Project kick-off: tethered firefighting quadcopter

Fire brigades ask us for an electric heavy-lift quadcopter that carries a tank, a lance or rescue gear to places a ladder can't reach. They buy from our professional catalogue and keep the aircraft on an engine. We plan 100 a year. This is a premium product: reliability comes before cost, but we don't pay for tooling that earns nothing.

Targets:
- Payload 28 kg, hung under the airframe, with at least 400 mm of free height below the airframe for it.
- Hover with full payload on no more than 9.2 kW from a 51.8 V nominal supply, which our chargers and payloads use. At least 12 minutes, with a fifth of the charge left.
- Full thrust at least 1.8 times the take-off weight, and firm control of heading in gusts.
- Take-off from a clear circle 3.5 m across.
- Stowed, it stands in a locker 1,000 mm long, 800 mm wide and 950 mm high. A crew in gloves makes it ready without tools.
- Two people lift it out: no more than 35 kg without batteries. Batteries are changed at the scene by one person, at no more than 12 kg apiece.
- Payloads plug into a five-pin M12 A-coded socket that gives battery voltage at 3 A, and CAN.
- Rain, hose spray and soot are normal; immersion is not.
- For training it flies on an 8 mm restraint rope with a snap hook. Rope and attachment must hold the empty aircraft at full thrust.
- A switch on the aircraft must make the drives dead before anyone works on it.

Processes, materials and suppliers are open. Say plainly where a target isn't reached or needs a test.

**Design reasoning**

**1. What the lift demands**

I budget 43.5 kg ready to fly. The pieces now add up to an estimated 47.8 kg, so I size with that. With 28 kg of payload the take-off weight is 75.8 × 9.81 = 744 N, or 186 N a rotor. For gusts I take 370 N a rotor as full thrust. That is the load case for arms, joints and frame.

**2. Rotors large enough for the power limit**

Each rotor is 1,158 mm across, on a diagonal of about 1,900 mm. Tip to tip that makes 3.06 m, with about 188 mm between neighbouring discs. Ideal hover power is 4 × 186^1.5 / √(2 × 1.2 × 1.05) = 6.4 kW. Rotors of 1,000 mm would need 7.4 kW, and the 9.2 kW limit has no room for that.

The motors drive directly. Hover needs about 8.3 N·m at 2,390 rpm, and a stator of 111 × 18 mm is rated at only 8 N·m. So the stators are 21 mm long, which gives 8 × 21 / 18 = 9.3 N·m rated and 19.8 N·m peak. Two 6002 bearings 37 mm apart carry each shaft.

The rotors lean 5° round their arms. At hover each then adds 186 × sin 5° × 0.95 m = 15 N·m of yaw moment, more than its drag torque, and loses 0.4 % of its lift.

**3. Arms that fold downward**

The arms are 659 mm from root to rotor. Swung sideways toward each other they collide, since their roots are only 520 mm apart. Swung outward they make 1,838 mm, against a locker of 1,000 mm. So each arm folds down by 100° beside the landing gear and snaps into a clip on a crossbar. The blades turn on posts and lie back along the arm; a rigid propeller wouldn't fit the locker.

Folding down also puts the load where it belongs. The hinge pin lies 20 mm under the arm's axis, so thrust presses the faces above it together. The moment is 370 N × 0.583 m = 216 N·m. Over about 40 mm this pulls the pin with 5.4 kN, or 54 MPa in double shear on 8 mm. The hand lever carries only the arm's own weight, roughly 350 N at its hook, and landing shocks. A ball detent and a captive safety pin keep it down.

The arm is 45 × 2 mm tube in 6061. At the socket's mouth it sees 370 × 509 / 2,781 mm³ = 68 MPa.

**4. A ladder frame that the batteries drop into**

One battery of the needed size would weigh about 20 kg, so there are two packs of 14 cells, 28 Ah each, at an estimated 9.9 kg. A flat deck with packs on top is the simple layout. But the folded pods hang about 673 mm below the deck, so the deck must stand at 684 mm, and 261 mm of pack on it makes 945 mm. That leaves 5 mm in the locker.

Instead, two 60 × 20 × 2 mm rails and three 16 mm bulkheads form a ladder, and the packs sink between the rails. The payload hangs from the middle bulkhead. At full thrust a rail sees at most 370 N × 0.686 m = 254 N·m, about 70 MPa through its screw holes. Corner blocks bring each arm's moment into rail and bulkhead through four 8 mm spring pins, so it doesn't rest on screw friction.

Packs slide on guides and plug in as they go down. The sockets float 1 mm each way. Quarter-turn catches hold the packs, and a tall fin stops one that is turned round.

**5. Blades and hub**

A 191 g blade pulls 0.191 × 0.244 × 356² = 5.9 kN at 3,400 rpm. Its steel post is therefore held at both ends, between a 5 mm clamp and a 3 mm top plate in 7075. Blades are PPS-GF40: stiff, and indifferent to water.

**6. Current, leads and water**

Hover draws 9,200 / 51.8 = 178 A. The packs feed two tapped copper busbars through 16 mm² leads, and their plugs are rated at 200 A. Two leads and a signal cable run inside each arm, with loose turns for the fold and nylon linings where they pass the joint. The front drives' power leads run inside the rails.

Covers shed spray over foam gaskets. The bays drain and the boards are varnished; I don't try to make them tight.

**7. Making 100 a year**

- Rails, arms, legs, crossbars and skids: aluminium tube, sawn and drilled, the crossbars also coped to the legs.
- Bulkheads, blocks, sockets, levers and motor mounts: milled, with pocket corners that ordinary cutters leave.
- Shafts, bells, carriers and posts: turned.
- Trays, nut plates, seals and gaskets: laser-cut flat.
- Blades (400 of each hand), guides, tees, bumpers, pack lids and visible covers: moulded, with draft, and with any stepped edge leaning 3° where the mould halves shut. The covers' moulds pay back slowest.
- Rear pan, socket holders, catches and linings: printed nylon.
- Pack shells: one extruded section, sawn.
- Bought: stators, magnet rings, speed controllers, bearings, cells, connectors, avionics, fasteners, rope and hook.

**8. Assembly and service**

1. Screw rails to bulkheads; add guides, nut plates, corner blocks, pins and socket holders.
2. Build and bench-run each arm, hinge it on, then draw its leads through from below.
3. Weld the leg frames and bolt them on, so that their plates shut the cable rooms; then add skids and clips.
4. Fit trays, busbars and avionics. Test without blades.
5. Close the covers, fit the blades, drop in the packs and screw on their catches.

In service, blades come off from above after two screws a rotor, and the rear pan after four.

**9. Check against the brief**

The rope eye asked for below isn't in the model that follows. It, the trials of landing on one pack and of the stop on a lost link, and the clear distance round the aircraft hold up its release.

- Payload 28 kg: met by estimate. It needs 8.3 N·m against 9.3 rated. That leaves 12 % above the hover, since mass and torque are estimates. With the mass over budget, stators 18 mm long would carry only about 26 kg.
- Free height 400 mm: met between the crossbars, 468 mm under the packs over about 425 mm of length. A longer payload must clear the crossbars, whose tops stand at 378 mm.
- 9.2 kW: to be tested. Shaft power is 4 × 8.3 × 250 = 8.3 kW, which leaves 10 % for losses in motors, controllers and leads. That is tight: if the bench shows more, the aircraft must get lighter or the blades more efficient.
- 12 minutes: to be tested. 2 × 28 × 51.8 × 0.8 / 9,200 gives 15 minutes if the power holds.
- Thrust 1.8 times weight: 4 × 370 × cos 5° / 744 = 2.0, to be confirmed on a thrust stand.
- Heading in gusts: to be tested.
- 3.5 m circle: met, 3.06 m.
- Locker: met, about 870 × 710 × 820 mm.
- Ready without tools, in gloves: levers, pins and catches need none; a trial with gloves is due. A payload's hanger, though, is screwed to the middle bulkhead with M6 screws. To change payloads by hand it needs a quick coupling, which has yet to be designed.
- 35 kg without batteries: met by estimate, 28.0 kg. 12 kg a battery: met by estimate, 9.9 kg.
- Payload socket: met. A fuse of just 3 A could blow at a steady 3 A, so it has a 4 A fuse, which the socket's 4 A contacts allow. Both then run at 3 / 4 = 75 % of their rating.
- Rain, spray and soot: to be tested. The motors draw all three in with their cooling air, so their bearings must be ordered with seals.
- Restraint rope: missed for a sideways pull. Full thrust less empty weight is 1,474 − 469, or about 1,010 N, straight up. On a level rope it is √(1,474² − 469²), or about 1,400 N, which the 180 kg hook holds too. The cord is listed without a strength, so it must be bought with one that covers this load at its knot. Square to one leg, even 1,010 N gives 1,010 × 300 / 1,155 = 262 MPa, beyond the tube's yield beside its weld. Rope work needs limited throttle until the attachment is changed. The rope belongs on an eye under the middle bulkhead, made for 1,400 N; its way past packs and crossbars has to be worked out.
- Dead drives before work: met by the wiring. A switch that works by closing a circuit stops nothing once a wire is broken. So each pack stays on only while its own stop loop is closed, with its own cable and its own contact in the arming switch, which opens it. A broken wire or loose plug cuts that pack alone, and landing on the other has to be tested. A short across a loop would keep its pack on. The arms' lamps are therefore set to burn whenever the speed controllers have power: unless all four go out, the packs must come out before work. The switch also sits less than 100 mm outside a blade circle, so turning rotors must be stopped by radio. On the ground, the flight controller is set to stop the rotors once the radio link has been lost for a second; a trial must show that it does so there, and never in the air.
- Cost: not costed.

Other weak spots: losing one rotor loses the aircraft, and up to 76 kg come down. People must keep clear below at every height, and all round as far out as it can fall; that distance has to be worked out from height, speed and wind, and put in the manual. The arm's first bending mode, an estimated 16 to 18 Hz with the give of joint and frame, lies below the rotor's 32 Hz in an empty hover, so each start passes through it; a tap test must confirm that. Blade-neck fatigue and flutter need a test rig. The corner block reaches an estimated 215 MPa at 1.5 times full thrust, close to yield, and needs a load test.

design.py (build123d, millimetres) builds the pieces and their assembly, and ends with product, the parts list, where each made piece names the folder of its shop programs. Part 1 of 4:

FILE: design.py
"""Heavy-lift firefighting quadcopter with arms that fold downward and two plug-in packs."""

import math
from functools import cache

from build123d import *


X, Y, Z = Vector(1, 0, 0), Vector(0, 1, 0), Vector(0, 0, 1)
BOTH = (-1, 1)
PITCH = {3: 0.5, 4: 0.7, 5: 0.8, 6: 1.0}  # ISO coarse threads
CLEAR = {3: 3.4, 4: 4.5, 5: 5.5, 6: 6.6}  # ISO 273 medium
TAPPING_PILOT = 3.3  # for 4.2 mm tapping screws
LEAD_IN = 0.5
DRAFT, PIN_DRAFT = 1, 0.6  # degrees, on mouldings
SHUT_OFF = 3  # degrees, where a moulding's edge steps and the halves of its mould shut on each other
CORNER_R, WING_R, RIB_R = 1.4, 1, 0.7  # inside corners of mouldings: between walls, at the covers' wings, and at ribs and posts
EDGE_BREAK = 0.3  # on cut metal that a hand meets

# Frame. The nose is toward -x; heights are from the top of the rails.
DECK = 684  # top of the rails and axis of the arms, above the floor
RAIL_H, RAIL_W, RAIL_WALL, RAIL_R = 60, 20, 2, 0.5
RAIL_IN = 158  # inner face
RAIL_OUT = RAIL_IN + RAIL_W
PACK_PITCH = 281
BULK_T = 16
BULK_END = 261
BULK_X = (-BULK_END, BULK_END - PACK_PITCH, BULK_END)
RAIL_END = BULK_END + BULK_T / 2
RAIL_SCREW_Z, GUIDE_SCREW_Z = (-28, -48), (-35, -50)  # screws into bulkheads and into guides
ACCESS_D = 9.5  # holes in the outer wall for those screws
BULK_WINDOW = (96, 34, -29)  # width, height, middle
BULK_DUCT = (70, 141, -26, -8)  # cable window: from and to across, from and to in height
WINDOW_R = 5.5
FACE_SCREW_Y, FACE_SCREW_Z = 58, -34  # socket holder
TOP_SCREW_Y = (58, 149)  # front tray
PAYLOAD_Y = (58, 104)  # four M6 holes under each bulkhead

# Corner block, in the arm's frame: x along the arm, y across it, from the root on the arm's axis.
ROOT_X, ROOT_Y, ARM_ANGLE = 260, 160, 52
ARM_L = 659  # root to rotor
BLOCK_W, BLOCK_TOP, BLOCK_BEVEL = 56, 24, 8
FACE = 86  # the joint's mating face
BLOCK_KNEE, BLOCK_THROAT, BLOCK_CHIN = 26, 62, -29
CHIN_R, THROAT_R = 12, 10
SIDE_FLANGE_T, SIDE_FLANGE_X = 11, 194  # on the rail's outer face
END_FLANGE_T, END_FLANGE_Y, END_FLANGE_TOP, END_ROOT_R = 10, 75, -26, 30  # on the bulkhead
SIDE_SCREWS = [(x, z) for x in (207, 245) for z in (-10, -36)]
END_SCREWS = [(y, z) for y in (84, 122) for z in (-34, -52)]
CORNER_PIN = (8, 18)  # four of these take an arm's moment into the frame, 5.6 kN each at full thrust
SIDE_PINS, END_PINS = [(226, z) for z in (-10, -50)], [(y, -43) for y in (93, 131)]
SPOT_D = 12
BLOCK_POCKET = (0, 56, -13, 13, 17)  # cable room: from and to along, from and to across, ceiling
POCKET_R = 9.5
BLOCK_STEP = 13  # behind this the inner wall ends at the flange's top, for the cables
BLOCK_RELIEF = 16  # under the roof that wall is hollowed to here, and runs into the flange with a full radius
DUCT_D, DUCT_Z = 24, 4  # cable bore through the joint
HINGE_X, HINGE_Z, HINGE_D = 76, -20, 8
FORK_W, FORK_BACK, FORK_TOP, FORK_R = 34.2, 61, -10.5, 7.5
LUG_W, LUG_R, LUG_FOOT = 14, 6.5, 58
LEVER_X, LEVER_Z, LEVER_PIN_D = 79, 32, 6
LINING, PRINT_PLAY = 1.2, 0.2  # nylon between the leads and every edge or screw that they pass
DUCT_BUSH_L, LINER_END = 33, 112
NUT_PLATE = (52, RAIL_H - 2 * (RAIL_WALL + PRINT_PLAY), 6)

# Arm socket, lever and tube
TUBE_D, TUBE_WALL, GLUE_GAP = 45, 2, 0.4  # a bond line of 0.2, for drawn tube within 0.15
SLEEVE_D, SLEEVE_END, TUBE_START = 50, 150, 90
TONGUE_W, TONGUE_R, PAD_END = 32, 8.5, 112
BUSH_D, BUSH_L, BUSH_FLANGE = 10, 9.5, 15
KEEPER_FOOT, KEEPER_W = 130, 12
SAFETY_X, SAFETY_D, SAFETY_L = 143, 5.95, 60
GROOVE_W, GROOVE_DEEP, PARKED = 1.85, 0.6, 37.5  # detent grooves for the pin shut and drawn back
KNOB_D = 8
KEEP_PIN, KEEP_X, FLAT_DEEP = (2, 14), SAFETY_X - 2.9, 1.2  # a pin in the lever runs on a flat of the safety pin, which so can't come out
CROSS_BOLT_X = 103
LEVER_W, LEVER_GAP, LEVER_END, LEVER_CREST, LEVER_ROOF = 30, 14.2, 158, (95, 43), 38.5
LEVER_PIVOT_D, KEEPER_D = LEVER_PIN_D + 0.03, LEVER_PIN_D + 0.4  # the safety pin only keeps the lever down
HOOK_X, LATCH_Z = SLEEVE_END + 0.3, LEVER_Z + 1  # a set screw in the lever's end wall takes up the joint's play
RAMP_Z, RAMP_ANGLE = LEVER_Z + 2, 10  # the screw draws the joint shut on this ramp, and goes past centre at its foot
LEVER_DETENT = (136, 30)  # a ball in the lever's cheek clicks into the lug
DIMPLE_D, DIMPLE_DEEP, DETENT_GAP = 2, 1.5, 0.3
LEVER_FORK = 90  # the roof begins here
PLUNGER_Y = 11
FOLD = 100
ROLL = 5  # the rotors lean round their arms, to help yaw

# Pod: x outward along the arm, z up the rotor's axis, from where the two axes cross.
CLAMP_X = (-118, -62)
CLAMP_W, CLAMP_SLIT, SADDLE_TOP, SADDLE_BEVEL = 66, 1.5, 28, 4
CLAMP_SCREWS = [(x, j * 27) for x in (-110, -80) for j in BOTH]
CLAMP_SEAT, COUNTERBORE = 14, 10
CAP_SIDE, CAP_FLAT, CAP_LUG, CAP_LUG_W, CAP_LUG_X = -10, -26.5, -32, 18, (-106, -76)
CLOCK_X, CLOCK_D = -91, 5  # dowel that sets the lean
POD_R, POD_X, POD_NECK = 66, 6, (-70, 38)
POD_Z, POD_TOP, POD_BEVEL = 24, 35, 9
LAMP_SLOT, PHASE_SLOT = (-52, 14, 7), (44, 26, 8)  # middle, length, width
ESC_X, ESC_W, ESC_Z, ESC_EAR, ESC_SCREW_Y = (-36, 28), 68, (-16, 21.5), 4, 41  # only its ears touch the motor's deck
# The bell draws air in between the controller's fins, which stand out of the bumper's floor, and up through the deck
SINK_X, SINK_Z, SINK_FINS, SINK_FIN_W = (-34, 20), -26, 12, 2
AIR_HOLE_D, AIR_HOLES = 12, [(46 * math.cos(math.radians(a)), j * 46 * math.sin(math.radians(a))) for a in (55, 73, 108) for j in BOTH]
SCALLOP_D, SCALLOP_Z, SCALLOPS = 9, 25.5, [(-36, j * 51) for j in BOTH]
BUMPER_SCREWS = [(-44, j * 28) for j in BOTH] + [(40, j * 30) for j in BOTH]
BUMPER_WALL, BUMPER_WAIST, BUMPER_Z, BUMPER_FOOT, BUMPER_SEAT = 2.5, 4, -23, -32, 21
LAMP_X, LAMP_W, LAMP_TOP, LAMP_WALL = (-118, -70), 56, 57, 2.5
LAMP_SCREWS = [(-95, j * 19) for j in BOTH]
LENS, LENS_Z, LENS_SUNK = (42, 22, 8), 43, 2
LAMP_BOARD, LAMP_BOARD_X, LAMP_PLUG_Y, BOARD_T = (48, 24), -108, -8.5, 1.6

# Motor
BEARING = (15, 32, 9)  # 6002
BEARING_Z = (33, 70)
BEARING_SEAT, PILOT_FLOOR = BEARING[1] + 0.03, BEARING_Z[0] - 0.3  # room for retaining compound; the carrier seats on its collar alone
WAVE_WASHER = (31.6, 26.4, 0.4, 1.6)  # outside, bore, thickness, fitted height; 3 high when free, it preloads the bearings with 50 N
CARRIER_PILOT, CARRIER_D, CARRIER_NECK, CARRIER_LIP, CARRIER_TOP = 36, 62, 40, 28, 81
CARRIER_PCD, CARRIER_SEAT, SHAFT_ROOM = 46, 29.5, 26
STATOR_D, STATOR_BORE, STATOR_Z, STATOR_H, SLOTS = 111, 56, 47, 21, 36
RING_D, RING_BORE, RING_Z, RING_H, MAGNETS = 119, 112, 46, 23, 42
BELL_D, BELL_Z, BELL_RIM, DRUM_D, DRUM_Z, BELL_TOP, BELL_ROOF = 122, 37, 84, 106, 88, 93, 3
VENTS, VENT_Z, VENT_H, VENT_CUTTER, VENT_R = 18, 77, 4, 20, 67
HUB_PILOT, HUB_PCD, SHAFT_FLANGE, SHAFT_FLANGE_T, SHOULDER_D = 14, 31, 44, 6, 19
END_WASHER = (20, 3)

# Propeller
PIVOT_R, POST_D, ROOT_D, ROOT_T = 41, 11.96, 32, 12
HUB_T, HUB_D, TOP_PLATE_T = 5, 44, 3
POST_FOOT, POST_FLANGE, POST_SPIGOT, SPIGOT_LEAD_IN = 12, (15, 1.5), 9, 0.3  # reamed in the clamp, sunk under it, reamed in the top plate
SLIP_D, SLIP_T, SHIM_T, SPRING_GAP = 30, 1, 0.5, 1.2  # the disc spring is 1.6 high when free and presses with about 480 N
HUB_TOP = BELL_TOP + HUB_T
BLADE_Z = HUB_TOP + SLIP_T + ROOT_T / 2
POST_TOP = HUB_TOP + ROOT_T + 2 * SLIP_T + SHIM_T + SPRING_GAP
BLADE_BUSH_D, NECK_R = 14, 2
ROOT_CORE = (11.5, 3, 30, 8)  # pockets in the eye's underside: from the pivot, diameter, angle between them, depth
NECK_CORE = (4, 6.4, 2, 60)  # grooves under the neck, whose ribs run unbroken into the eye: number, pitch, width, end
# The neck rises at the angle that thrust and spin give the blade, so that it is pulled and hardly bent. 180 N at 2350 rpm and 8 N m; 370 N at 3400 rpm and 16.5 N m.
BLADE_ROWS = [  # from the pivot, chord, leading edge, pitch angle, thickness, lift
    (4, 28, 13, 0, 11.5, 0), (26, 40, 17, 4, 9.4, 0.7), (50, 59, 20, 9, 6.2, 1.8), (84, 84, 24, 15, 5.9, 3.3),
    (134, 84, 26, 14, 5.9, 4), (210, 76, 25, 12, 5.9, 4), (290, 66, 23, 10, 5.6, 3), (370, 55, 20, 9, 4.8, 2),
    (440, 44, 16, 7, 3.7, 1), (490, 33, 9, 7, 2.8, -2), (520, 22, 0, 6, 2, -7), (538, 9, -10, 6, 1.4, -13)]
CAMBER, TRAILING_T = 0.045, 0.9
FOIL = [(0, 0), (0, 0.55), (0.2, 0.82), (0.45, 0.2)]  # control points, as parts of chord and thickness
NECK_FOIL, NECK_END = [(0, 0), (0, 0.5), (0.2, 0.62), (0.7, 0.55)], 50

# Landing gear
LEG_X, SKID_Y, SPLAY = 228, 304, 11
LEG_D, LEG_WALL, SKID_L = 30, 2, 538
RING_OD, RING_W = 52, 14
SKID_Z = RING_OD / 2
TEE_D, TEE_L, TEE_COLLAR, TEE_SHOULDER, TEE_TOP, LEG_PIN_Z, SKID_PIN_L = 39, 54, (48, 4), 24, 62, 45, 40
TEE_RIB, TEE_BORE, TEE_HOLLOW = (44, 2.5, 18.5), 30.2, 18.5  # rib: across, wide, from the middle
LEG_PLATE_T, LEG_SCREW_DX = 6, 26
LEG_SCREW_Y = RAIL_OUT + SIDE_FLANGE_T / 2
LEG_TOP = DECK - RAIL_H - LEG_PLATE_T
LEG_PLATE = [(194, 168), (262, 158), (285, 158), (285, 172), (262, 192), (245, 210), (211, 210), (194, 192)]
WHIP = (276, 167)
BAR, BAR_WALL, BAR_Z = 20, 2, 368
BAR_Y = SKID_Y - (BAR_Z - SKID_Z) * math.tan(math.radians(SPLAY))
CLIP_BOLT_Y, BRACKET_BOLT_Y = (160, 198), (61, 79)
CLIP_T, CLIP_WALL, CLIP_MOUTH, CLIP_BASE = 18, 9, 36, 5
CLIP_THROAT, CLIP_TIP = 17, 24  # from the tube's middle
CLIP_CORE = (17, 24.5, 5)  # a hole in each lip: along, across, diameter
CLIP_REACH = HINGE_X - HINGE_Z / math.sin(math.radians(FOLD)) + (DECK + HINGE_Z - BAR_Z) / math.tan(math.radians(FOLD))
CLIP_X = ROOT_X + CLIP_REACH * math.cos(math.radians(ARM_ANGLE))
CLIP_Y = ROOT_Y + CLIP_REACH * math.sin(math.radians(ARM_ANGLE))
SHEET_T, BEND_R = 2, 2.5
BRACKET_L, BRACKET_H, BRACKET_LIP = 296, 72, 16
BRACKET_SLOT, BRACKET_PITCH, BRACKET_ROWS = (40, 13), 68, (33, 53)

# Packs: from the middle of the pack, at the height of the rails' top.
PACK_X = (-87, -87 + PACK_PITCH)
SHELL_T, SHELL_W, SHELL_WALL, SHELL_R, SHELL_Z = 98, 220, 2.5, 6, (-207, -8)
FINS, FIN_PITCH, FIN_W, FIN_H = 15, 13.5, 5, 2
RIB_X, RIB_W, RIB_H = 14, 5, 7
KEY_REACH, KEY_W = 67, 3  # one tall fin faces forward; on a pack that is the wrong way round, it lands on the bulkhead
PORTS = [(i * 43.5, j * 104.5) for i in BOTH for j in BOTH]  # screw ports, open by 60 degrees
BASE_T = 9
LID_T, LID_W, LID_TOP, LID_WALL, LID_SEAT = 102, 224, 30, 3, -4  # its wall lands on the shell all round; lid and base are screwed down on a non-setting sealant
NOSE_X, NOSE_W, NOSE_Z = 106, 104, (14, 37)
HANDLE_X, HANDLE_TOP, GRIP_ROOM = (-44, -16), 45, (-36, 14, 104, 12)
HANDLE_SCREWS = [(sum(HANDLE_X) / 2, j * 68) for j in BOTH]
LID_STEPS, NOSE_STEP, STEP_IN = (12, 20), 26, 0.7
NOSE_SEAM = (78, 1.2, 0.8)  # place, width, depth
EAR_W, EAR_Y, EAR_T = 32, 124, 10  # the pack hangs on these
CELLS, CELL_PAD = (82, 198, 198, 14), (190, 190, 6)
PLUG_X, PLUG_SCREW_Y, PLUG_SEAT, PLUG_FLANGE_T = 92, 38, 23, 6
HOLDER_X, HOLDER_W, HOLDER_Z, HOLDER_EAR = (75, 110), 88, (-44, 8), 6
SOCKET, SOCKET_Z, SOCKET_SCREW_Y, SOCKET_FLOAT = (28, 76), (-38, 10), 25, 1
GUIDE_W, GUIDE_TIP_W, GUIDE_Z, GUIDE_FACE, GUIDE_WALL = 60, 40, -112, 118.5, 2.8  # the face clears the raw extrusion by 1.5; the tongue's tip centres the lid
GUIDE_RIB = [(RAIL_IN, 1), (110, 1.5)]  # half the thickness of its rib and web, at edge and root
GUIDE_NOTCH = (123, -7, -27)  # its floor, top and bottom
TONGUE_TIP, TONGUE_LEAD = LID_W / 2 + 0.4, (3, 5)
CATCH_Y, CATCH_R, CATCH_W, CATCH_T, CATCH_Z = 133, 18, 14, 8, EAR_T + 0.2
CATCH_TAIL_W, TRACK_R, TRACK_W, STOP_H = 8, 12.5, 3.8, 3  # the tail runs over a track on the guide, from stop to stop

# Covers. Rows: distance from the middle, half width at the rim, half width and height at the side's top, the same at the shoulder, height of the middle.
WALL, RIM_W, RIM_START, RIM_Z, GASKET_T, GASKET_GAP = 2.5, 5, 296, -23, 2, 1.4
FRONT_ROWS = [(215, 126, 117, 86, 105, 97, 91), (220, 131, 121, 88, 108, 101, 95), (262, 142, 136, 70, 102, 96, 91), (304, 143, 139, 61, 99, 84, 80),
              (346, 136, 132, 48, 95, 67, 63), (388, 100, 96, 32, 68, 44, 41), (394, 88, 84, 26, 60, 37, 34)]
REAR_ROWS = [(216, 158, 156, 20, 146, 30, 27), (232, 162, 159, 32, 144, 49, 46), (283, 160, 156, 31, 141, 48, 45), (335, 151, 148, 28, 133, 42, 39),
             (387, 136, 134.5, 25, 122, 34, 31), (391, 132, 130.5, 22, 119, 30, 27)]
FRONT_WING = ([(215.5, 110), (215.5, 168), (267, 168), (292, 151), (292, 110)], 31)
REAR_WING = ([(211, 153), (211, 172), (262, 172), (292, 150), (292, 130), (226, 130), (226, 153)], 20)
REAR_NOTCH = [(200, 116), (249, 116), (262, 57), (308, 57)]
TAIL_RECESS, RECESS_FLOOR, NOTCH_FLOOR = (383, 50), RIM_Z + 5, 3.5
BLOCK_REACH = RAIL_END + 24  # covers and tubs are cut back to here for the corner blocks
ANTENNA_X, ANTENNA_Y, ANTENNA_Z, ANTENNA_BOSS = 293, 122, 93, 36
TUB_TOP = RIM_Z - GASKET_GAP
TUB_PLANS = [(TUB_TOP, [(244, 134), (304, 142), (347, 135), (393, 91)]), (-66, [(245, 116), (300, 122), (340, 118), (364, 88)]), (-160, [(247, 92), (280, 95), (304, 94), (316, 72)])]
TUB_BULGE = [(TUB_TOP, [(236, 47), (275, 47)]), (-140, [(239, 45), (275, 45)]), (-150, [(250, 44), (275, 44)])]
PAN_Z = -70
APRON = [(146, 0), (70, -52)]  # of the front cover, between the rails
WING_POSTS, CHIN_POSTS = ([(x, j * y) for j in BOTH] for x, y in ((232, 146), (372, 58)))
FRONT_POSTS = WING_POSTS + CHIN_POSTS
REAR_POSTS = [(x, j * y) for x, y in ((332, 126), (374, 104)) for j in BOTH]
TUB_SCREWS, WELL_FLOOR = [(BULK_END, j * PAYLOAD_Y[0]) for j in BOTH], 2.8
LIMITER = (8, 6.4, 3)  # the screw bears on this sleeve, which stands proud of the floor
DRAIN_D, BUMPER_DRAIN_X, TUB_DRAIN_X = 4, 45, 280
CAMERA_X, CAMERA_Z, PANE_D, PANE_SUNK = 362, -11, 18, 1.2
SWITCH_Y, SWITCH_Z, PAN_START, PAN_END = -62, -45, 249.5, 391
KERB_Z, SOCKET_GAP = 10, HOLDER_W + 1.2  # kerbs keep what runs into the rear cover's notch from the opening round the socket
SEAL = (296, 56, 2)  # shuts the windows of an end bulkhead
PACK_LANE, PACK_LEAD_Z, PACK_SIGNAL_Z = 130, (-12.5, -21), -22  # where the front pack's leads pass it
OUTLET_AT, OUTLET_D, OUTLET_L = (370, -36), 16, 19  # power and CAN for the payload, under the tail

# What the covers hide
FRONT_TRAY = [(221, 156), (266, 156), (266, 96), (356, 96), (379, 68)]
REAR_TRAY = [(253, 114), (284, 124), (322, 133), (340, 133), (382, 111)]
TRAY_Z = -RAIL_H - SHEET_T
STANDOFF_H = 8
HUB_BOARD, HUB_BOARD_X = (32, 150), 238
HUB_HOLES = [(i * 11, j * 70) for i in BOTH for j in BOTH]
POWER_BOARD, POWER_BOARD_AT = (76, 72), (326, 83)
POWER_HOLES = [(i * 33, j * 31) for i in BOTH for j in BOTH]
PILOT_X, PILOT_FEET = 308, [(i * 28, j * 20) for i in BOTH for j in BOTH]
MODULE_X, MODULE_Y, MODULE_SCREW = 315, 66, 22
RADAR_SCREW_Y, CAMERA_SCREW_Y, SENSOR_HOLE, GROMMET_HOLE = 36, 10, (350, 36), 12
BUS_X, BUS_Z, BUS, BUS_EDGE_R = (327, 360), -22, (28, 40, 8), 2
BUS_HOLES = [(i * 7, j * 14) for i in BOTH for j in BOTH]
BUS_FEEDS, BUS_FIXING = [(-1, j * 5) for j in BOTH], -9.5  # x counts away from the other pole
BUS_SCREWS = [(x, 0) for x in BUS_X]

ON_FRAME = Rot(0, 0, -ARM_ANGLE) * Pos(-ROOT_X, -ROOT_Y)  # from the frame's axes to the corner block's
AT_CORNER = Pos(ROOT_X, ROOT_Y) * Rot(0, 0, ARM_ANGLE)
ALONG, ACROSS = (Rot(0, 0, -ARM_ANGLE) * Pos(X)).position, (Rot(0, 0, -ARM_ANGLE) * Pos(Y)).position


def on_block(x, y, z=0):
    """A point of the frame, in the corner block's axes."""
    return (ON_FRAME * Pos(x, y, z)).position


def square_pattern(pcd):
    return [(i * pcd / 8 ** 0.5, j * pcd / 8 ** 0.5) for i in BOTH for j in BOTH]


def mirrored(half):
    """A whole outline from the half of it that lies at +y."""
    return [*half, *((p[0], -p[1], *p[2:]) for p in reversed(half))]


def outline(points, radius=0):
    """A face through points; a third number rounds that corner, and radius the others."""
    points = list(points)
    if sum(a[0] * b[1] - a[1] * b[0] for a, b in zip(points, points[1:] + points[:1])) < 0:
        points.reverse()
    face = Face(Wire.make_polygon([(p[0], p[1], 0) for p in points]))
    for p in points:
        if r := p[2] if len(p) > 2 else radius:
            face = face.fillet_2d(r, [min(face.vertices(), key=lambda v: math.hypot(v.X - p[0], v.Y - p[1]))])
    return face


def prism(face, axis, start, end):
    """An outline drawn out along x (drawn in y, z), y (drawn in x, z) or z."""
    plane = {"x": Plane.YZ.offset(start), "y": Plane.XZ.offset(-start), "z": Plane.XY.offset(start)}[axis]
    return Solid.extrude(plane * face.faces()[0], {"x": X, "y": Y, "z": Z}[axis] * (end - start))


def slab(x0, x1, y0, y1, z0, z1, radius=0):
    return prism(oblong(x0, x1, y0, y1, radius), "z", z0, z1)


def rod(at, way, d, length):
    return Solid.make_cylinder(d / 2, length, Plane(at, z_dir=way))


def oblong(x0, x1, y0, y1, radius=0):
    return outline([(x0, y0), (x1, y0), (x1, y1), (x0, y1)], radius)


def tapered(face, start, end, angle=DRAFT):
    """An outline drawn out along z, narrower toward its end; a negative angle widens it."""
    return Solid.extrude_taper(Pos(0, 0, start) * face, Z * (end - start), angle)


def cone(at, way, d, length, angle=PIN_DRAFT):
    return Solid.make_cone(d / 2, d / 2 - length * math.tan(math.radians(angle)), length, Plane(at, z_dir=way))


def turned(profile):
    """A profile of radii and heights, revolved about z."""
    return Solid.revolve(Plane.XZ * outline(profile), 360, Axis.Z)


def blended(solid, level, radius=CORNER_R):
    """Rounds the edges at one height."""
    return solid.fillet(radius, solid.edges().filter_by(lambda edge: all(abs((edge @ t).Z - level) < 0.01 for t in (0, 0.5, 1))))


def seams(solid, body, *features):
    """The edges of a solid along which a body meets its features."""
    skin, *others = (shape.shell() for shape in (body, *features))
    lies_on = lambda edge, shell: all(shell.distance_to(edge @ t) < 0.01 for t in (0.3, 0.7))
    return solid.edges().filter_by(lambda edge: any(lies_on(edge, other) for other in others) and lies_on(edge, skin))


def cut(*tools):
    add(list(tools), mode=Mode.SUBTRACT)


def holes(places, way, d, depth):
    cut(*(rod(at, way, d, depth) for at in places))


def lead_ins(mouths, d, size=LEAD_IN):
    """Chamfers at the mouths of a bore; each is a place and the way in."""
    cut(*(Solid.make_cone(d / 2 + size, d / 2 - size, 2 * size, Plane(at, z_dir=way)) for at, way in mouths))


def both_sides(x, width, z):
    """The mouths of a bore that runs along y."""
    return [(Vector(x, j * width / 2, z), -Y * j) for j in BOTH]


def tapped(places, way, size, depth):
    """Blind threads, drilled three pitches deeper."""
    holes(places, way, size, depth)
    holes(places, way, size - PITCH[size], depth + 3 * PITCH[size])


# ---------------------------------------------------------------- frame

def rail_holes():
    """Along the rail and down it: the screws into bulkheads, and those into the guides."""
    return [(x, z) for x in BULK_X for z in RAIL_SCREW_Z], [(x, z) for x in PACK_X for z in GUIDE_SCREW_Z]


def rail(side):
    to_bulkheads, to_guides = rail_holes()
    with BuildPart() as part:
        with BuildSketch(Plane.YZ):
            with Locations((0, -RAIL_H / 2)):
                RectangleRounded(RAIL_W, RAIL_H, RAIL_R)
                Rectangle(RAIL_W - 2 * RAIL_WALL, RAIL_H - 2 * RAIL_WALL, mode=Mode.SUBTRACT)
        extrude(amount=RAIL_END, both=True)
        holes([(x, 0, z) for x, z in to_bulkheads], -Y * side, CLEAR[5], RAIL_W)
        holes([(x, 0, z) for x, z in to_guides], -Y * side, CLEAR[4], RAIL_W)
        holes([(x, 0, z) for x, z in to_bulkheads + to_guides], Y * side, ACCESS_D, RAIL_W)
        lead_ins([((x, side * RAIL_W / 2, z), -Y * side) for x, z in to_bulkheads + to_guides], ACCESS_D, EDGE_BREAK)
        holes([(i * x, 0, z) for i in BOTH for x, z in SIDE_SCREWS], Y * side, CLEAR[6], RAIL_W)
        holes([(i * x, 0, z) for i in BOTH for x, z in SIDE_PINS], Y * side, CORNER_PIN[0], RAIL_W)
    return part.part


def make_near_rail():
    return rail(-1)


def make_far_rail():
    return rail(1)


def make_bulkhead():
    """Long in x; its faces look along y. A payload's hanger bolts flat on the middle one's rear face, by its eight M6 threads and four pin holes."""
    y0, y1, z0, z1 = BULK_DUCT
    with BuildPart() as part:
        with BuildSketch(Plane.XZ):
            with Locations((0, -RAIL_H / 2)):
                Rectangle(2 * RAIL_IN, RAIL_H)
            with Locations((0, BULK_WINDOW[2])):
                RectangleRounded(*BULK_WINDOW[:2], WINDOW_R, mode=Mode.SUBTRACT)
            with Locations(*[(j * (y0 + y1) / 2, (z0 + z1) / 2) for j in BOTH]):
                RectangleRounded(y1 - y0, z1 - z0, WINDOW_R, mode=Mode.SUBTRACT)
        extrude(amount=BULK_T / 2, both=True)
        holes([(j * y, -BULK_T / 2, z) for j in BOTH for y, z in END_SCREWS], Y, 6, BULK_T)
        holes([(j * y, -BULK_T / 2, z) for j in BOTH for y, z in END_PINS], Y, CORNER_PIN[0], BULK_T)
        holes([(j * FACE_SCREW_Y, -BULK_T / 2, FACE_SCREW_Z) for j in BOTH], Y, 5, BULK_T)
        tapped([(j * y, 0, 0) for j in BOTH for y in TOP_SCREW_Y], -Z, 4, 10)
        tapped([(j * y, 0, -RAIL_H) for j in BOTH for y in PAYLOAD_Y], Z, 6, 14)
        for j in BOTH:
            tapped([(j * RAIL_IN, 0, z) for z in RAIL_SCREW_Z], -X * j, 5, 12)
    return part.part


def block_plan(flanges):
    """The corner block from above, with or without its flanges."""
    half, sin, cos = BLOCK_W / 2, math.sin(math.radians(ARM_ANGLE)), math.cos(math.radians(ARM_ANGLE))
    flat = lambda x, y: tuple(on_block(x, y))[:2]
    outer = lambda y: ((y - ROOT_Y - half * cos) / sin, half)
    inner = lambda x: ((x - ROOT_X - half * sin) / cos, -half)
    out_y, out_x = RAIL_OUT + SIDE_FLANGE_T, RAIL_END + END_FLANGE_T
    side = [(*outer(out_y), POCKET_R), (*flat(SIDE_FLANGE_X, out_y), 3), flat(SIDE_FLANGE_X, RAIL_OUT)] if flanges else [outer(RAIL_OUT)]
    end = [flat(RAIL_END, END_FLANGE_Y), (*flat(out_x, END_FLANGE_Y), 3), (*inner(out_x), END_ROOT_R)] if flanges else [(BLOCK_STEP, (BLOCK_STEP * cos - RAIL_END + ROOT_X) / sin), (BLOCK_STEP, -half)]
    return outline([(FACE, -half), (FACE, half), *side, (*flat(RAIL_END, RAIL_OUT), FORK_R), *end])


def block_holes():
    """Mouths of the holes in the side flange, in the end flange and underneath."""
    return ([on_block(x, RAIL_OUT + SIDE_FLANGE_T, z) for x, z in SIDE_SCREWS], [on_block(RAIL_END + END_FLANGE_T, y, z) for y, z in END_SCREWS],
            [on_block(LEG_X + i * LEG_SCREW_DX, LEG_SCREW_Y, -RAIL_H) for i in BOTH])


def block_pins():
    """Mouths of the pin holes in the side flange and in the end flange."""
    return [on_block(x, RAIL_OUT + SIDE_FLANGE_T, z) for x, z in SIDE_PINS], [on_block(RAIL_END + END_FLANGE_T, y, z) for y, z in END_PINS]


@cache
def make_corner_block_a():
    half, (x0, x1, y0, y1, ceiling) = BLOCK_W / 2, BLOCK_POCKET
    (side, end, under), (side_pins, end_pins) = block_holes(), block_pins()
    with BuildPart() as part:
        add(prism(block_plan(True), "z", -RAIL_H, 0))
        add(prism(block_plan(False), "z", 0, BLOCK_TOP))
        relief = [(-FACE, END_FLANGE_TOP), (BLOCK_RELIEF, END_FLANGE_TOP, POCKET_R), (BLOCK_RELIEF, ceiling, POCKET_R), (-FACE, ceiling)]
        cut(prism(outline(relief), "y", -FACE, 0))
        cut(*(prism(outline([(j * (half + 1), BLOCK_TOP - BLOCK_BEVEL - 1), (j * (half + 1), BLOCK_TOP + 1), (j * (half - BLOCK_BEVEL - 1), BLOCK_TOP + 1)]), "x", -20, FACE) for j in BOTH))
        lug = [(LUG_FOOT - 6, BLOCK_TOP - 1), (LUG_FOOT - 6, BLOCK_TOP), (LUG_FOOT + 4, BLOCK_TOP, 8), (LEVER_X - LUG_R + 3, LEVER_Z + LUG_R, 6), (FACE, LEVER_Z + LUG_R, LUG_R), (FACE, BLOCK_TOP - 1)]
        add(prism(outline(lug), "y", -LUG_W / 2, LUG_W / 2))
        chin = [(BLOCK_KNEE, -RAIL_H), (BLOCK_THROAT, BLOCK_CHIN, THROAT_R), (FACE, BLOCK_CHIN, CHIN_R), (FACE, 0), (FACE + 5, 0), (FACE + 5, -RAIL_H)]
        cut(prism(outline(chin), "y", -half - 1, half + 1))
        cut(slab(x0, x1, y0, y1, -RAIL_H, ceiling, POCKET_R))
        cut(slab(FORK_BACK, FACE + 10, -FORK_W / 2, FORK_W / 2, -RAIL_H, FORK_TOP, FORK_R))
        holes([(FACE, 0, DUCT_Z)], -X, DUCT_D, FACE - x1 + POCKET_R)
        holes([(HINGE_X, -half, HINGE_Z)], Y, HINGE_D, BLOCK_W)
        holes([(LEVER_X, -half, LEVER_Z)], Y, LEVER_PIVOT_D, BLOCK_W)
        lead_ins(both_sides(HINGE_X, BLOCK_W, HINGE_Z), HINGE_D)
        lead_ins(both_sides(LEVER_X, LUG_W, LEVER_Z), LEVER_PIVOT_D)
        lead_ins([((FACE, 0, DUCT_Z), -X)], DUCT_D)
        holes(side, -ACROSS, CLEAR[6], SIDE_FLANGE_T)
        holes(side[2:], ACROSS, SPOT_D, 20)
        holes(end, -ALONG, CLEAR[6], END_FLANGE_T)
        holes(side_pins, -ACROSS, CORNER_PIN[0], SIDE_FLANGE_T)
        holes(end_pins, -ALONG, CORNER_PIN[0], END_FLANGE_T)
        holes(end_pins, ALONG, CORNER_PIN[0], END_FLANGE_T)
        tapped(under, Z, 6, 13)
    return part.part


def make_corner_block_b():
    with BuildPart() as part:
        add(mirror(make_corner_block_a(), Plane.XZ, mode=Mode.PRIVATE))
    return part.part


SIDE_MIDDLE = (SIDE_PINS[0][0], -RAIL_H / 2)
NUT_PLATE_HOLES, NUT_PLATE_PINS = ([(x - SIDE_MIDDLE[0], z - SIDE_MIDDLE[1]) for x, z in places] for places in (SIDE_SCREWS, SIDE_PINS))


def make_nut_plate():
    """Lies inside the rail, so that the screws don't crush it; their tips end within it."""
    with BuildPart() as part:
        with BuildSketch():
            RectangleRounded(*NUT_PLATE[:2], 5)
            RectangleRounded(22, 22, 4, mode=Mode.SUBTRACT)
            with Locations(*NUT_PLATE_HOLES):
                Circle(3, mode=Mode.SUBTRACT)
            with Locations(*NUT_PLATE_PINS):
                Circle(CORNER_PIN[0] / 2, mode=Mode.SUBTRACT)
        extrude(amount=NUT_PLATE[2])
    return part.part


def make_rail_bush():
    """Carries the nut plate to its place behind the holes, walls it off from the leads and lines the rail's sawn end. It fits either way up."""
    (long, high, thick), wall = NUT_PLATE, RAIL_OUT - RAIL_WALL
    x0, x1 = (SIDE_MIDDLE[0] + i * (long / 2 + PRINT_PLAY) for i in BOTH)
    inner, back, outer, collar = RAIL_IN + RAIL_WALL + PRINT_PLAY, wall - thick, wall - PRINT_PLAY, RAIL_END - 3
    with BuildPart() as part:
        add([slab(collar, RAIL_END, inner, outer, -high / 2, high / 2), slab(RAIL_END, RAIL_END + LINING, RAIL_IN, RAIL_OUT - PRINT_PLAY, PRINT_PLAY - RAIL_H / 2, RAIL_H / 2 - PRINT_PLAY)])
        cut(prism(oblong(inner + 1, outer - 1, 1 - high / 2, high / 2 - 1, 2), "x", collar, RAIL_END + LINING))
        fillet(part.faces().sort_by(Axis.X)[-1].inner_wires()[0].edges(), 1)
        add(slab(x0 - 1.5, x1 + 2, back - LINING, outer, -high / 2, high / 2, 1))
        add([slab(x0 + 1, collar, inner, outer, j * 8 - 1, j * 8 + 1) for j in BOTH])  # runners, between the leads and the screw heads
        cut(slab(x0, x1, back, wall, -high / 2, high / 2))
    return part.part


def duct_lining(start, end):
    """A tube with rounded mouths in the bore through the joint."""
    outer, inner = DUCT_D / 2 - PRINT_PLAY, DUCT_D / 2 - PRINT_PLAY - LINING
    return Plane.YZ * Pos(0, DUCT_Z) * turned([(outer, start), (outer, end), (inner, end, 1), (inner, start, 1)])


def make_duct_bush():
    """The leads slide over this, and not over the block's edge, as the arm folds."""
    with BuildPart() as part:
        add(duct_lining(FACE - PRINT_PLAY - DUCT_BUSH_L, FACE - PRINT_PLAY))
    return part.part


# ---------------------------------------------------------------- arm

def socket_section(pad):
    with BuildSketch() as section:
        Circle(SLEEVE_D / 2)
        Rectangle(KEEPER_W, LEVER_ROOF, align=(Align.CENTER, Align.MIN))
        if pad:
            Rectangle(TONGUE_W, TONGUE_R - HINGE_Z, align=(Align.CENTER, Align.MAX))
        fillet(section.vertices().filter_by(lambda v: abs(math.hypot(v.X, v.Y) - SLEEVE_D / 2) < 0.01 and abs(v.Y) > 1), WINDOW_R)
    return section.sketch


def make_arm_socket():
    top, crest, draw = SLEEVE_D / 2, LEVER_ROOF, (LEVER_ROOF - RAMP_Z) * math.tan(math.radians(RAMP_ANGLE))
    with BuildPart() as part:
        add(prism(socket_section(True), "x", FACE, PAD_END))
        add(prism(socket_section(False), "x", PAD_END, SLEEVE_END))
        keeper = [(FACE - 1, top), (KEEPER_FOOT, top, WINDOW_R), (SAFETY_X - LUG_R + 1, crest, 5), (SLEEVE_END - draw, crest, 3), (SLEEVE_END, RAMP_Z), (SLEEVE_END, top), (SLEEVE_END + 5, top), (SLEEVE_END + 5, crest + 5), (FACE - 1, crest + 5)]
        cut(prism(outline(keeper), "y", -top, top))
        add(rod((HINGE_X, -TONGUE_W / 2, HINGE_Z), Y, 2 * TONGUE_R, TONGUE_W))
        add(slab(HINGE_X, FACE, -TONGUE_W / 2, TONGUE_W / 2, HINGE_Z - TONGUE_R, HINGE_Z + TONGUE_R))
        holes([(TUBE_START, 0, 0)], X, TUBE_D + GLUE_GAP, SLEEVE_END)
        holes([(FACE, 0, DUCT_Z)], X, DUCT_D, 10)
        holes([(HINGE_X, -top, HINGE_Z)], Y, BUSH_D, SLEEVE_D)
        holes([(SAFETY_X, -top, LEVER_Z)], Y, KEEPER_D, SLEEVE_D)
        holes([(LEVER_DETENT[0], -KEEPER_W / 2, LEVER_DETENT[1])], Y, DIMPLE_D, DIMPLE_DEEP)
        holes([(CROSS_BOLT_X, 0, crest)], -Z, CLEAR[5], 80)
        lead_ins([((SLEEVE_END, 0, 0), -X)], TUBE_D + GLUE_GAP)
        lead_ins([((FACE, 0, DUCT_Z), X)], DUCT_D)
        lead_ins(both_sides(HINGE_X, TONGUE_W, HINGE_Z), BUSH_D)
        lead_ins(both_sides(SAFETY_X, KEEPER_W, LEVER_Z), KEEPER_D)
    return part.part


def make_arm_liner():
    """Lines the socket's mouth and sheathes the cross bolt, so that the sliding leads touch only nylon."""
    r, mouth, bore = TUBE_D / 2 - TUBE_WALL - PRINT_PLAY, TUBE_START + 2, 5 + 2 * PRINT_PLAY
    with BuildPart() as part:
        add(Plane.YZ * turned([(0, TUBE_START), (r, TUBE_START), (r, LINER_END - 2), (r - 0.5, LINER_END), (0, LINER_END)]))
        cut(rod((mouth, 0, 0), X, 2 * r - 3.2, LINER_END).cut(rod((CROSS_BOLT_X, 0, -r), Z, bore + 3, 2 * r)))
        holes([(TUBE_START, 0, DUCT_Z)], X, DUCT_D - 3 * PRINT_PLAY, mouth - TUBE_START)
        add(duct_lining(FACE + PRINT_PLAY, mouth))
        holes([(CROSS_BOLT_X, 0, -TUBE_D / 2)], Z, bore, TUBE_D)
    return part.part


def make_fold_lever():
    """Its end wall hooks over the lug on the socket and carries the arm's weight; thrust shuts the joint by itself."""
    low, crest = LEVER_Z - LUG_R, LEVER_CREST
    side = [(LEVER_X - LUG_R, low, LUG_R - 0.1), (LEVER_END, low, 2), (LEVER_END, LEVER_ROOF + 2, 3), (*crest, 20), (LEVER_X - LUG_R, LEVER_Z + LUG_R, 5)]
    with BuildPart() as part:
        add(prism(outline(side), "y", -LEVER_W / 2, LEVER_W / 2))
        cut(slab(LEVER_X - 2 * LUG_R, HOOK_X, -LEVER_GAP / 2, LEVER_GAP / 2, low, LEVER_ROOF))
        cut(slab(LEVER_X - 3 * LUG_R, LEVER_FORK, -LEVER_GAP / 2, LEVER_GAP / 2, low, crest[1] + 1, 3.5))
        holes([(HOOK_X - 1.2, j * (LEVER_GAP / 2 - 1.2), low) for j in BOTH], Z, 4, LEVER_ROOF - low)  # corner reliefs
        for x in (LEVER_X, SAFETY_X):
            holes([(x, -LEVER_W / 2, LEVER_Z)], Y, LEVER_PIN_D, LEVER_W)
            lead_ins(both_sides(x, LEVER_W, LEVER_Z), LEVER_PIN_D)
        holes([(LEVER_END, 0, LATCH_Z)], -X, 6, LEVER_END - HOOK_X)
        holes([(LEVER_END, PLUNGER_Y, LEVER_Z)], -X, 4, LEVER_END - SAFETY_X)
        holes([(LEVER_DETENT[0], 0, LEVER_DETENT[1])], -Y, 4, LEVER_W)
        holes([(KEEP_X, PLUNGER_Y, low)], Z, KEEP_PIN[0], crest[1] - low)
    return part.part


SAFETY_FLAT = (PLUNGER_Y - PARKED - KEEP_PIN[0] / 2, PLUNGER_Y + KEEP_PIN[0])


def make_safety_pin():
    """Shut, its knob lies on the lever; drawn back, the end of its flat meets the keep pin."""
    r, knob, end, shoulder = SAFETY_D / 2, KNOB_D / 2, SAFETY_L / 2, LEVER_W / 2
    with BuildPart() as part:
        add(turned([(0, -end), (r - 0.8, -end), (r, 0.8 - end), (r, shoulder), (knob, shoulder), (knob, end - 0.8), (knob - 0.8, end), (0, end)]))
        with BuildSketch(Plane.XZ):
            with Locations((r, PLUNGER_Y), (r, PLUNGER_Y - PARKED)):
                Rectangle(2 * GROOVE_DEEP, GROOVE_W)
        revolve(axis=Axis.Z, mode=Mode.SUBTRACT)
        cut(slab(r - FLAT_DEEP, knob, -knob, knob, *SAFETY_FLAT))
    return part.part


TUBE_END = ARM_L + CLAMP_X[1]


def clock_way(hand):
    return (Rot(hand * ROLL, 0, 0) * Pos(-Z)).position


def arm_tube(hand):
    with BuildPart() as part:
        with BuildSketch(Plane.YZ.offset(TUBE_START)):
            Circle(TUBE_D / 2)
            Circle(TUBE_D / 2 - TUBE_WALL, mode=Mode.SUBTRACT)
        extrude(amount=TUBE_END - TUBE_START)
        holes([(CROSS_BOLT_X, 0, TUBE_D)], -Z, CLEAR[5], 2 * TUBE_D)
        holes([(ARM_L + CLOCK_X, 0, 0)], clock_way(hand), CLOCK_D + 0.2, TUBE_D)
    return part.part


def make_arm_tube_a():
    return arm_tube(1)


def make_arm_tube_b():
    return arm_tube(-1)


# ---------------------------------------------------------------- pod

def pod_plan(radius=POD_R, middle=POD_X, neck=POD_NECK):
    """A round nose with straight sides that run in to the neck."""
    x, y = neck
    turn = math.atan2(y, x - middle) - math.acos(radius / math.hypot(x - middle, y))
    px, py = middle + radius * math.cos(turn), radius * math.sin(turn)
    return Face(Wire([Edge.make_line((x, -y), (px, -py)), Edge.make_three_point_arc((px, -py), (middle + radius, 0), (px, py)), Edge.make_line((px, py), (x, y)), Edge.make_line((x, y), (x, -y))]))


def make_motor_mount():
    half = CLAMP_W / 2
    with BuildPart() as part:
        add(prism(pod_plan(), "z", POD_Z, POD_TOP))
        chamfer(part.faces().sort_by(Axis.Z)[-1].edges().sort_by(Axis.X)[1:], POD_BEVEL)
        add(slab(*CLAMP_X, -half, half, CLAMP_SLIT / 2, POD_Z))
        saddle = [(-half, POD_Z - 1), (half, POD_Z - 1), (half, SADDLE_TOP - SADDLE_BEVEL), (half - SADDLE_BEVEL, SADDLE_TOP), (SADDLE_BEVEL - half, SADDLE_TOP), (-half, SADDLE_TOP - SADDLE_BEVEL)]
        add(prism(outline(saddle), "x", CLAMP_X[0], POD_NECK[0]))
        holes([(CLAMP_X[0], 0, 0)], X, TUBE_D, CLAMP_X[1] - CLAMP_X[0])
        holes([(x, y, 0) for x, y in CLAMP_SCREWS], Z, CLEAR[5], POD_TOP)
        holes([(x, y, CLAMP_SEAT) for x, y in CLAMP_SCREWS], Z, COUNTERBORE, POD_TOP)
        holes([(0, 0, POD_Z)], Z, SHAFT_ROOM, POD_TOP)
        holes([(0, 0, PILOT_FLOOR)], Z, CARRIER_PILOT, POD_TOP)
        lead_ins([((0, 0, POD_TOP), -Z)], CARRIER_PILOT)
        holes([(x, y, POD_Z) for x, y in square_pattern(CARRIER_PCD)], Z, CLEAR[5], POD_TOP)
        holes([(x, y, POD_Z) for x, y in square_pattern(CARRIER_PCD)], Z, COUNTERBORE, CARRIER_SEAT - POD_Z)
        holes([(0, j * ESC_SCREW_Y, POD_Z) for j in BOTH], Z, 4, POD_TOP)
        holes([(x, y, POD_Z) for x, y in BUMPER_SCREWS], Z, 3, POD_TOP)
        holes([(x, y, POD_Z) for x, y in AIR_HOLES], Z, AIR_HOLE_D, POD_TOP)
        holes([(x, y, SCALLOP_Z) for x, y in SCALLOPS], Z, SCALLOP_D, POD_TOP)
        tapped([(x, y, SADDLE_TOP) for x, y in LAMP_SCREWS], -Z, 3, 7.5)
        with BuildSketch(Plane.XY.offset(POD_Z)):
            with Locations((LAMP_SLOT[0], 0)):
                SlotOverall(*LAMP_SLOT[1:])
            with Locations((PHASE_SLOT[0], 0)):
                SlotOverall(*PHASE_SLOT[1:], rotation=90)
        extrude(amount=POD_TOP, mode=Mode.SUBTRACT)
        cut(slab(POD_NECK[0], LAMP_SLOT[0], -LAMP_SLOT[2] / 2, LAMP_SLOT[2] / 2, SADDLE_TOP, POD_TOP))
    return part.part


def make_clamp_cap():
    half = [(CLAMP_W / 2, -CLAMP_SLIT / 2), (CLAMP_W / 2, CAP_SIDE), (CAP_LUG_W / 2, CAP_LUG)]
    with BuildPart() as part:
        add(prism(outline([*half, *((-y, z) for y, z in reversed(half))]), "x", *CLAMP_X))
        cut(slab(CLAMP_X[0], CAP_LUG_X[0], -CLAMP_W, CLAMP_W, CAP_LUG, CAP_FLAT), slab(CAP_LUG_X[1], CLAMP_X[1], -CLAMP_W, CLAMP_W, CAP_LUG, CAP_FLAT))
        holes([(CLAMP_X[0], 0, 0)], X, TUBE_D, CLAMP_X[1] - CLAMP_X[0])
        holes([(x, y, 0) for x, y in CLAMP_SCREWS], -Z, 5, -CAP_LUG)
        holes([(CLOCK_X, 0, 0)], -Z, CLOCK_D, -CAP_LUG)
        lead_ins([((CLOCK_X, 0, CAP_LUG), Z)], CLOCK_D)
    return part.part


def bumper_body(wall):
    (x, y), lean = POD_NECK, math.tan(math.radians(SHUT_OFF))
    rows = [(POD_Z, POD_R, POD_X, y), (BUMPER_WAIST, POD_R - 0.4, POD_X, y - 0.3), (BUMPER_Z + wall, POD_R - 14, POD_X + 4, y - 3)]
    tub = Solid.make_loft([(Pos(0, 0, z) * pod_plan(r - 1.1 * wall, middle, (x + lean * (POD_Z - z) - wall, neck - 1.5 * wall))).outer_wire() for z, r, middle, neck in rows], ruled=True)
    plans = [(BUMPER_WAIST - 4, [(14, 42), (49, 37), (66, 18)]), (BUMPER_FOOT + wall, [(28, 27), (52, 25), (63, 12)])]
    inset = lambda plan: [(px + (wall if k == 0 else -wall), py - wall) for k, (px, py) in enumerate(plan)]
    foot = Solid.make_loft([(Pos(0, 0, z) * outline(mirrored(inset(plan)), 5)).outer_wire() for z, plan in plans], ruled=True)
    tub, foot = blended(tub, BUMPER_Z + wall), blended(foot, BUMPER_FOOT + wall)
    body = tub.fuse(foot)
    return body if wall else body.fillet(CORNER_R, seams(body, tub, foot))


def bumper_wells():
    return [cone((x, y, BUMPER_SEAT), -Z, 6.5, 60, -PIN_DRAFT) for x, y in BUMPER_SCREWS]

def make_pod_bumper():
    with BuildPart() as part:
        add(bumper_body(0))
        cut(bumper_body(BUMPER_WALL).cut(*(cone((x, y, POD_Z), -Z, 10, 60, -PIN_DRAFT) for x, y in BUMPER_SCREWS)))
        cut(*bumper_wells())
        holes([(x, y, POD_Z) for x, y in BUMPER_SCREWS], -Z, CLEAR[3], POD_Z - BUMPER_SEAT)
        holes([(BUMPER_DRAIN_X, 0, BUMPER_FOOT)], Z, DRAIN_D, BUMPER_WALL)
        cut(slab(SINK_X[0] - 2, SINK_X[1] + 2, -ESC_W / 2 - 1, ESC_W / 2 + 1, BUMPER_Z, BUMPER_Z + BUMPER_WALL, 2))
        cut(tapered(oblong(CLAMP_X[0], CLAMP_X[1] + 0.4, -CLAMP_W / 2 - 0.2, CLAMP_W / 2 + 0.2), BUMPER_Z - 1, POD_TOP, -PIN_DRAFT))
    return part.part


def make_lamp_housing():
    (x0, x1), half, wall = LAMP_X, LAMP_W / 2, LAMP_WALL
    section = [(-half, SADDLE_TOP), (half, SADDLE_TOP), (half, LAMP_TOP - 6, 3), (half - 6, LAMP_TOP, 3), (6 - half, LAMP_TOP, 3), (-half, LAMP_TOP - 6, 3)]
    with BuildPart() as part:
        add(prism(outline(section), "x", x0, x1))
        chamfer(part.faces().sort_by(Axis.X)[-1].edges().sort_by(Axis.Z)[1:], 2)
        add([slab(x0 + 6, x1 - 5, -half - 1.5, half + 1.5, z, z + 3, 1.4) for z in (32, 39, 46)])
        add(slab(x1 - 2, -BELL_D / 2 - 2.5, -9, 9, POD_TOP + 0.4, POD_TOP + 18, 2))  # hood over the lamp's lead
        cut(slab(x0 + 5, x1 - wall, 5 - half, half - 5, SADDLE_TOP, LAMP_TOP - wall, 2))
        cut(slab(x1 - 5, x1 + 1, -3, 3, SADDLE_TOP, POD_TOP))
        add([rod((x, y, SADDLE_TOP), Z, 9, LAMP_TOP - SADDLE_TOP - 1) for x, y in LAMP_SCREWS])
        cut(slab(LAMP_BOARD_X - BOARD_T - 0.15, LAMP_BOARD_X + 0.15, -LAMP_BOARD[0] / 2 - 0.2, LAMP_BOARD[0] / 2 + 0.2, SADDLE_TOP, SADDLE_TOP + LAMP_BOARD[1] + 0.3))
        with BuildSketch(Plane.YZ.offset(x0)):
            with Locations((0, LENS_Z)):
                RectangleRounded(LENS[0] + 0.4, LENS[1] + 0.4, 4.2)
        extrude(amount=LENS_SUNK, mode=Mode.SUBTRACT)
        with BuildSketch(Plane.YZ.offset(x0)):
            with Locations((0, LENS_Z)):
                RectangleRounded(LENS[0] - 6, LENS[1] - 6, 2)
        extrude(amount=6, mode=Mode.SUBTRACT)
        holes([(x, y, SADDLE_TOP) for x, y in LAMP_SCREWS], Z, CLEAR[3], LAMP_TOP)
        holes([(x, y, LAMP_TOP - 4) for x, y in LAMP_SCREWS], Z, 6.5, 5)
    return part.part


def make_lamp_lens():
    with BuildPart() as part:
        with BuildSketch():
            RectangleRounded(*LENS[:2], 4)
        extrude(amount=LENS[2])
    return part.part


def make_camera_window():
    with BuildPart() as part:
        with BuildSketch():
            Circle(PANE_D / 2 - 0.1)
        extrude(amount=SHEET_T)
    return part.part


def circuit_board(size, places=()):
    with BuildPart() as part:
        with BuildSketch():
            Rectangle(*size)
        extrude(amount=BOARD_T)
        if places:
            holes([(x, y, 0) for x, y in places], Z, 3.2, BOARD_T)
    return part.part


def make_lamp_board():
    return circuit_board(LAMP_BOARD)


# ---------------------------------------------------------------- motor

SEAT_D = STATOR_BORE - 0.06  # bond line under the stator
CARRIER_OUTSIDE = [(CARRIER_PILOT / 2 - 0.5, BEARING_Z[0]), (CARRIER_PILOT / 2 - 0.02, BEARING_Z[0] + 0.5), (CARRIER_PILOT / 2 - 0.02, POD_TOP), (CARRIER_D / 2, POD_TOP), (CARRIER_D / 2, STATOR_Z),
                   (SEAT_D / 2, STATOR_Z), (SEAT_D / 2, STATOR_Z + STATOR_H - 1), (SEAT_D / 2 - 1, STATOR_Z + STATOR_H), (CARRIER_NECK / 2, STATOR_Z + STATOR_H + 3), (CARRIER_NECK / 2, CARRIER_TOP - 1), (CARRIER_NECK / 2 - 1, CARRIER_TOP)]
CARRIER_INSIDE = [(BEARING_SEAT / 2 + 0.5, BEARING_Z[0]), (BEARING_SEAT / 2, BEARING_Z[0] + 0.5), (BEARING_SEAT / 2, BEARING_Z[1] + BEARING[2]), (CARRIER_LIP / 2, BEARING_Z[1] + BEARING[2]), (CARRIER_LIP / 2, CARRIER_TOP)]


def make_stator_carrier():
    with BuildPart() as part:
        add(turned(CARRIER_OUTSIDE + CARRIER_INSIDE[::-1]))
        tapped([(x, y, POD_TOP) for x, y in square_pattern(CARRIER_PCD)], Z, 5, 12)
    return part.part


SPACER_L = BEARING_Z[1] - BEARING_Z[0] - BEARING[2]
OUTER_SPACER, INNER_SPACER = (BEARING[1] - 0.1, CARRIER_LIP, SPACER_L - WAVE_WASHER[3]), (SHOULDER_D, BEARING[0] + 0.1, SPACER_L)
SPACER_COLLAR = (CARRIER_LIP - 1, 3)


def sleeve(outside, bore, length):
    with BuildPart() as part:
        with BuildSketch():
            Circle(outside / 2)
            Circle(bore / 2, mode=Mode.SUBTRACT)
        extrude(amount=length)
    return part.part


def make_outer_spacer():
    return sleeve(*OUTER_SPACER)


def make_inner_spacer():
    """Its collar keeps it within 0.5 of the axis until the shaft comes."""
    (outside, bore, length), (collar, wide) = INNER_SPACER, SPACER_COLLAR
    with BuildPart() as part:
        add([rod((0, 0, 0), Z, outside, length), rod((0, 0, (length - wide) / 2), Z, collar, wide)])
        holes([(0, 0, 0)], Z, bore, length)
    return part.part


def make_end_washer():
    return sleeve(END_WASHER[0], CLEAR[6], END_WASHER[1])


SHAFT_Z, FLANGE_TOP = BEARING_Z[0] + 0.4, BELL_TOP - BELL_ROOF
SHAFT_LOWER = [(BEARING[0] / 2 - 0.6, SHAFT_Z), (BEARING[0] / 2, SHAFT_Z + 0.6), (BEARING[0] / 2, BEARING_Z[1] + BEARING[2]), (SHOULDER_D / 2, BEARING_Z[1] + BEARING[2]),
               (SHOULDER_D / 2, FLANGE_TOP - SHAFT_FLANGE_T), (SHAFT_FLANGE / 2, FLANGE_TOP - SHAFT_FLANGE_T), (SHAFT_FLANGE / 2, FLANGE_TOP)]
SHAFT_UPPER = [(HUB_PILOT / 2 - 0.6, HUB_TOP), (HUB_PILOT / 2 - 0.02, HUB_TOP - 0.6), (HUB_PILOT / 2 - 0.02, FLANGE_TOP), (SHAFT_FLANGE / 2, FLANGE_TOP)]


def make_motor_shaft():
    with BuildPart() as part:
        add(turned([(0, SHAFT_Z), *SHAFT_LOWER, *SHAFT_UPPER[-2::-1], (0, HUB_TOP)]))
        tapped([(0, 0, SHAFT_Z)], Z, 6, 15)
        holes([(x, y, FLANGE_TOP) for x, y in square_pattern(HUB_PCD)], -Z, 5, SHAFT_FLANGE_T)
    return part.part


BELL_OUTSIDE = [(DRUM_D / 2 - 1, BELL_TOP), (DRUM_D / 2, BELL_TOP - 1), (DRUM_D / 2, DRUM_Z - 2), (BELL_D / 2 - 1, BELL_RIM - 0.5), (BELL_D / 2, BELL_RIM - 1.5), (BELL_D / 2, BELL_Z)]
BELL_INSIDE = [(RING_D / 2 + 0.5, BELL_Z), (RING_D / 2 + 0.03, BELL_Z + 1), (RING_D / 2 + 0.03, RING_Z + RING_H), (RING_D / 2 - 1, RING_Z + RING_H), (RING_D / 2 - 1, BELL_RIM - 2.5),
               (DRUM_D / 2 - 2.5, DRUM_Z - 4.5), (DRUM_D / 2 - 2.5, FLANGE_TOP), (HUB_PILOT / 2 + LEAD_IN, FLANGE_TOP), (HUB_PILOT / 2, FLANGE_TOP + LEAD_IN)]


def make_motor_bell():
    """Balanced with its magnets, shaft and clamp to ISO 21940 G 6.3, by putty under its roof; the putty is left out."""
    with BuildPart() as part:
        add(turned([(HUB_PILOT / 2, BELL_TOP), *BELL_OUTSIDE, *BELL_INSIDE]))
        holes([(x, y, FLANGE_TOP) for x, y in square_pattern(HUB_PCD)], Z, CLEAR[5], BELL_ROOF)
        with BuildSketch(Plane.XY.offset(VENT_Z)):
            with PolarLocations(VENT_R, VENTS):
                Circle(VENT_CUTTER / 2)
        extrude(amount=VENT_H, mode=Mode.SUBTRACT)
    return part.part


# ---------------------------------------------------------------- propeller

def hub_plan():
    with BuildSketch() as plan:
        SlotCenterToCenter(2 * PIVOT_R, ROOT_D)
        Circle(HUB_D / 2)
        fillet(plan.vertices().filter_by(lambda v: abs(abs(v.Y) - ROOT_D / 2) < 0.01 and abs(v.X) < HUB_D / 2), 12)
    return plan.sketch


POST_SEAT, POST_END = BELL_TOP + POST_FLANGE[1], POST_TOP + TOP_PLATE_T - 0.3
POST_OUTSIDE = [(POST_SPIGOT / 2 - 0.32, POST_END), (POST_SPIGOT / 2 - 0.02, POST_END - 0.3), (POST_SPIGOT / 2 - 0.02, POST_TOP), (POST_D / 2 - 0.2, POST_TOP), (POST_D / 2, POST_TOP - 0.2), (POST_D / 2, HUB_TOP),
                (POST_FOOT / 2 + 0.02, HUB_TOP - 0.3), (POST_FOOT / 2 + 0.02, POST_SEAT), (POST_FLANGE[0] / 2 - 0.2, POST_SEAT), (POST_FLANGE[0] / 2 - 0.2, BELL_TOP + 0.1)]


def make_blade_post():
    """Steel, in double shear between clamp and top plate: a blade pulls 5.9 kN at 3400 rpm."""
    with BuildPart() as part:
        add(turned([(3, POST_END), *POST_OUTSIDE, (3, POST_OUTSIDE[-1][1])]))
    return part.part


def make_blade_clamp():
    with BuildPart() as part:
        add(prism(hub_plan(), "z", BELL_TOP, HUB_TOP))
        holes([(i * PIVOT_R, 0, BELL_TOP) for i in BOTH], Z, POST_FOOT, HUB_T)
        holes([(i * PIVOT_R, 0, BELL_TOP) for i in BOTH], Z, *POST_FLANGE)
        lead_ins([((i * PIVOT_R, 0, POST_SEAT), Z) for i in BOTH], POST_FOOT)
        holes([(0, 0, BELL_TOP)], Z, HUB_PILOT, HUB_T)
        lead_ins([((0, 0, BELL_TOP), Z)], HUB_PILOT)
        holes([(x, y, BELL_TOP) for x, y in square_pattern(HUB_PCD)], Z, CLEAR[5], HUB_T)
    return part.part
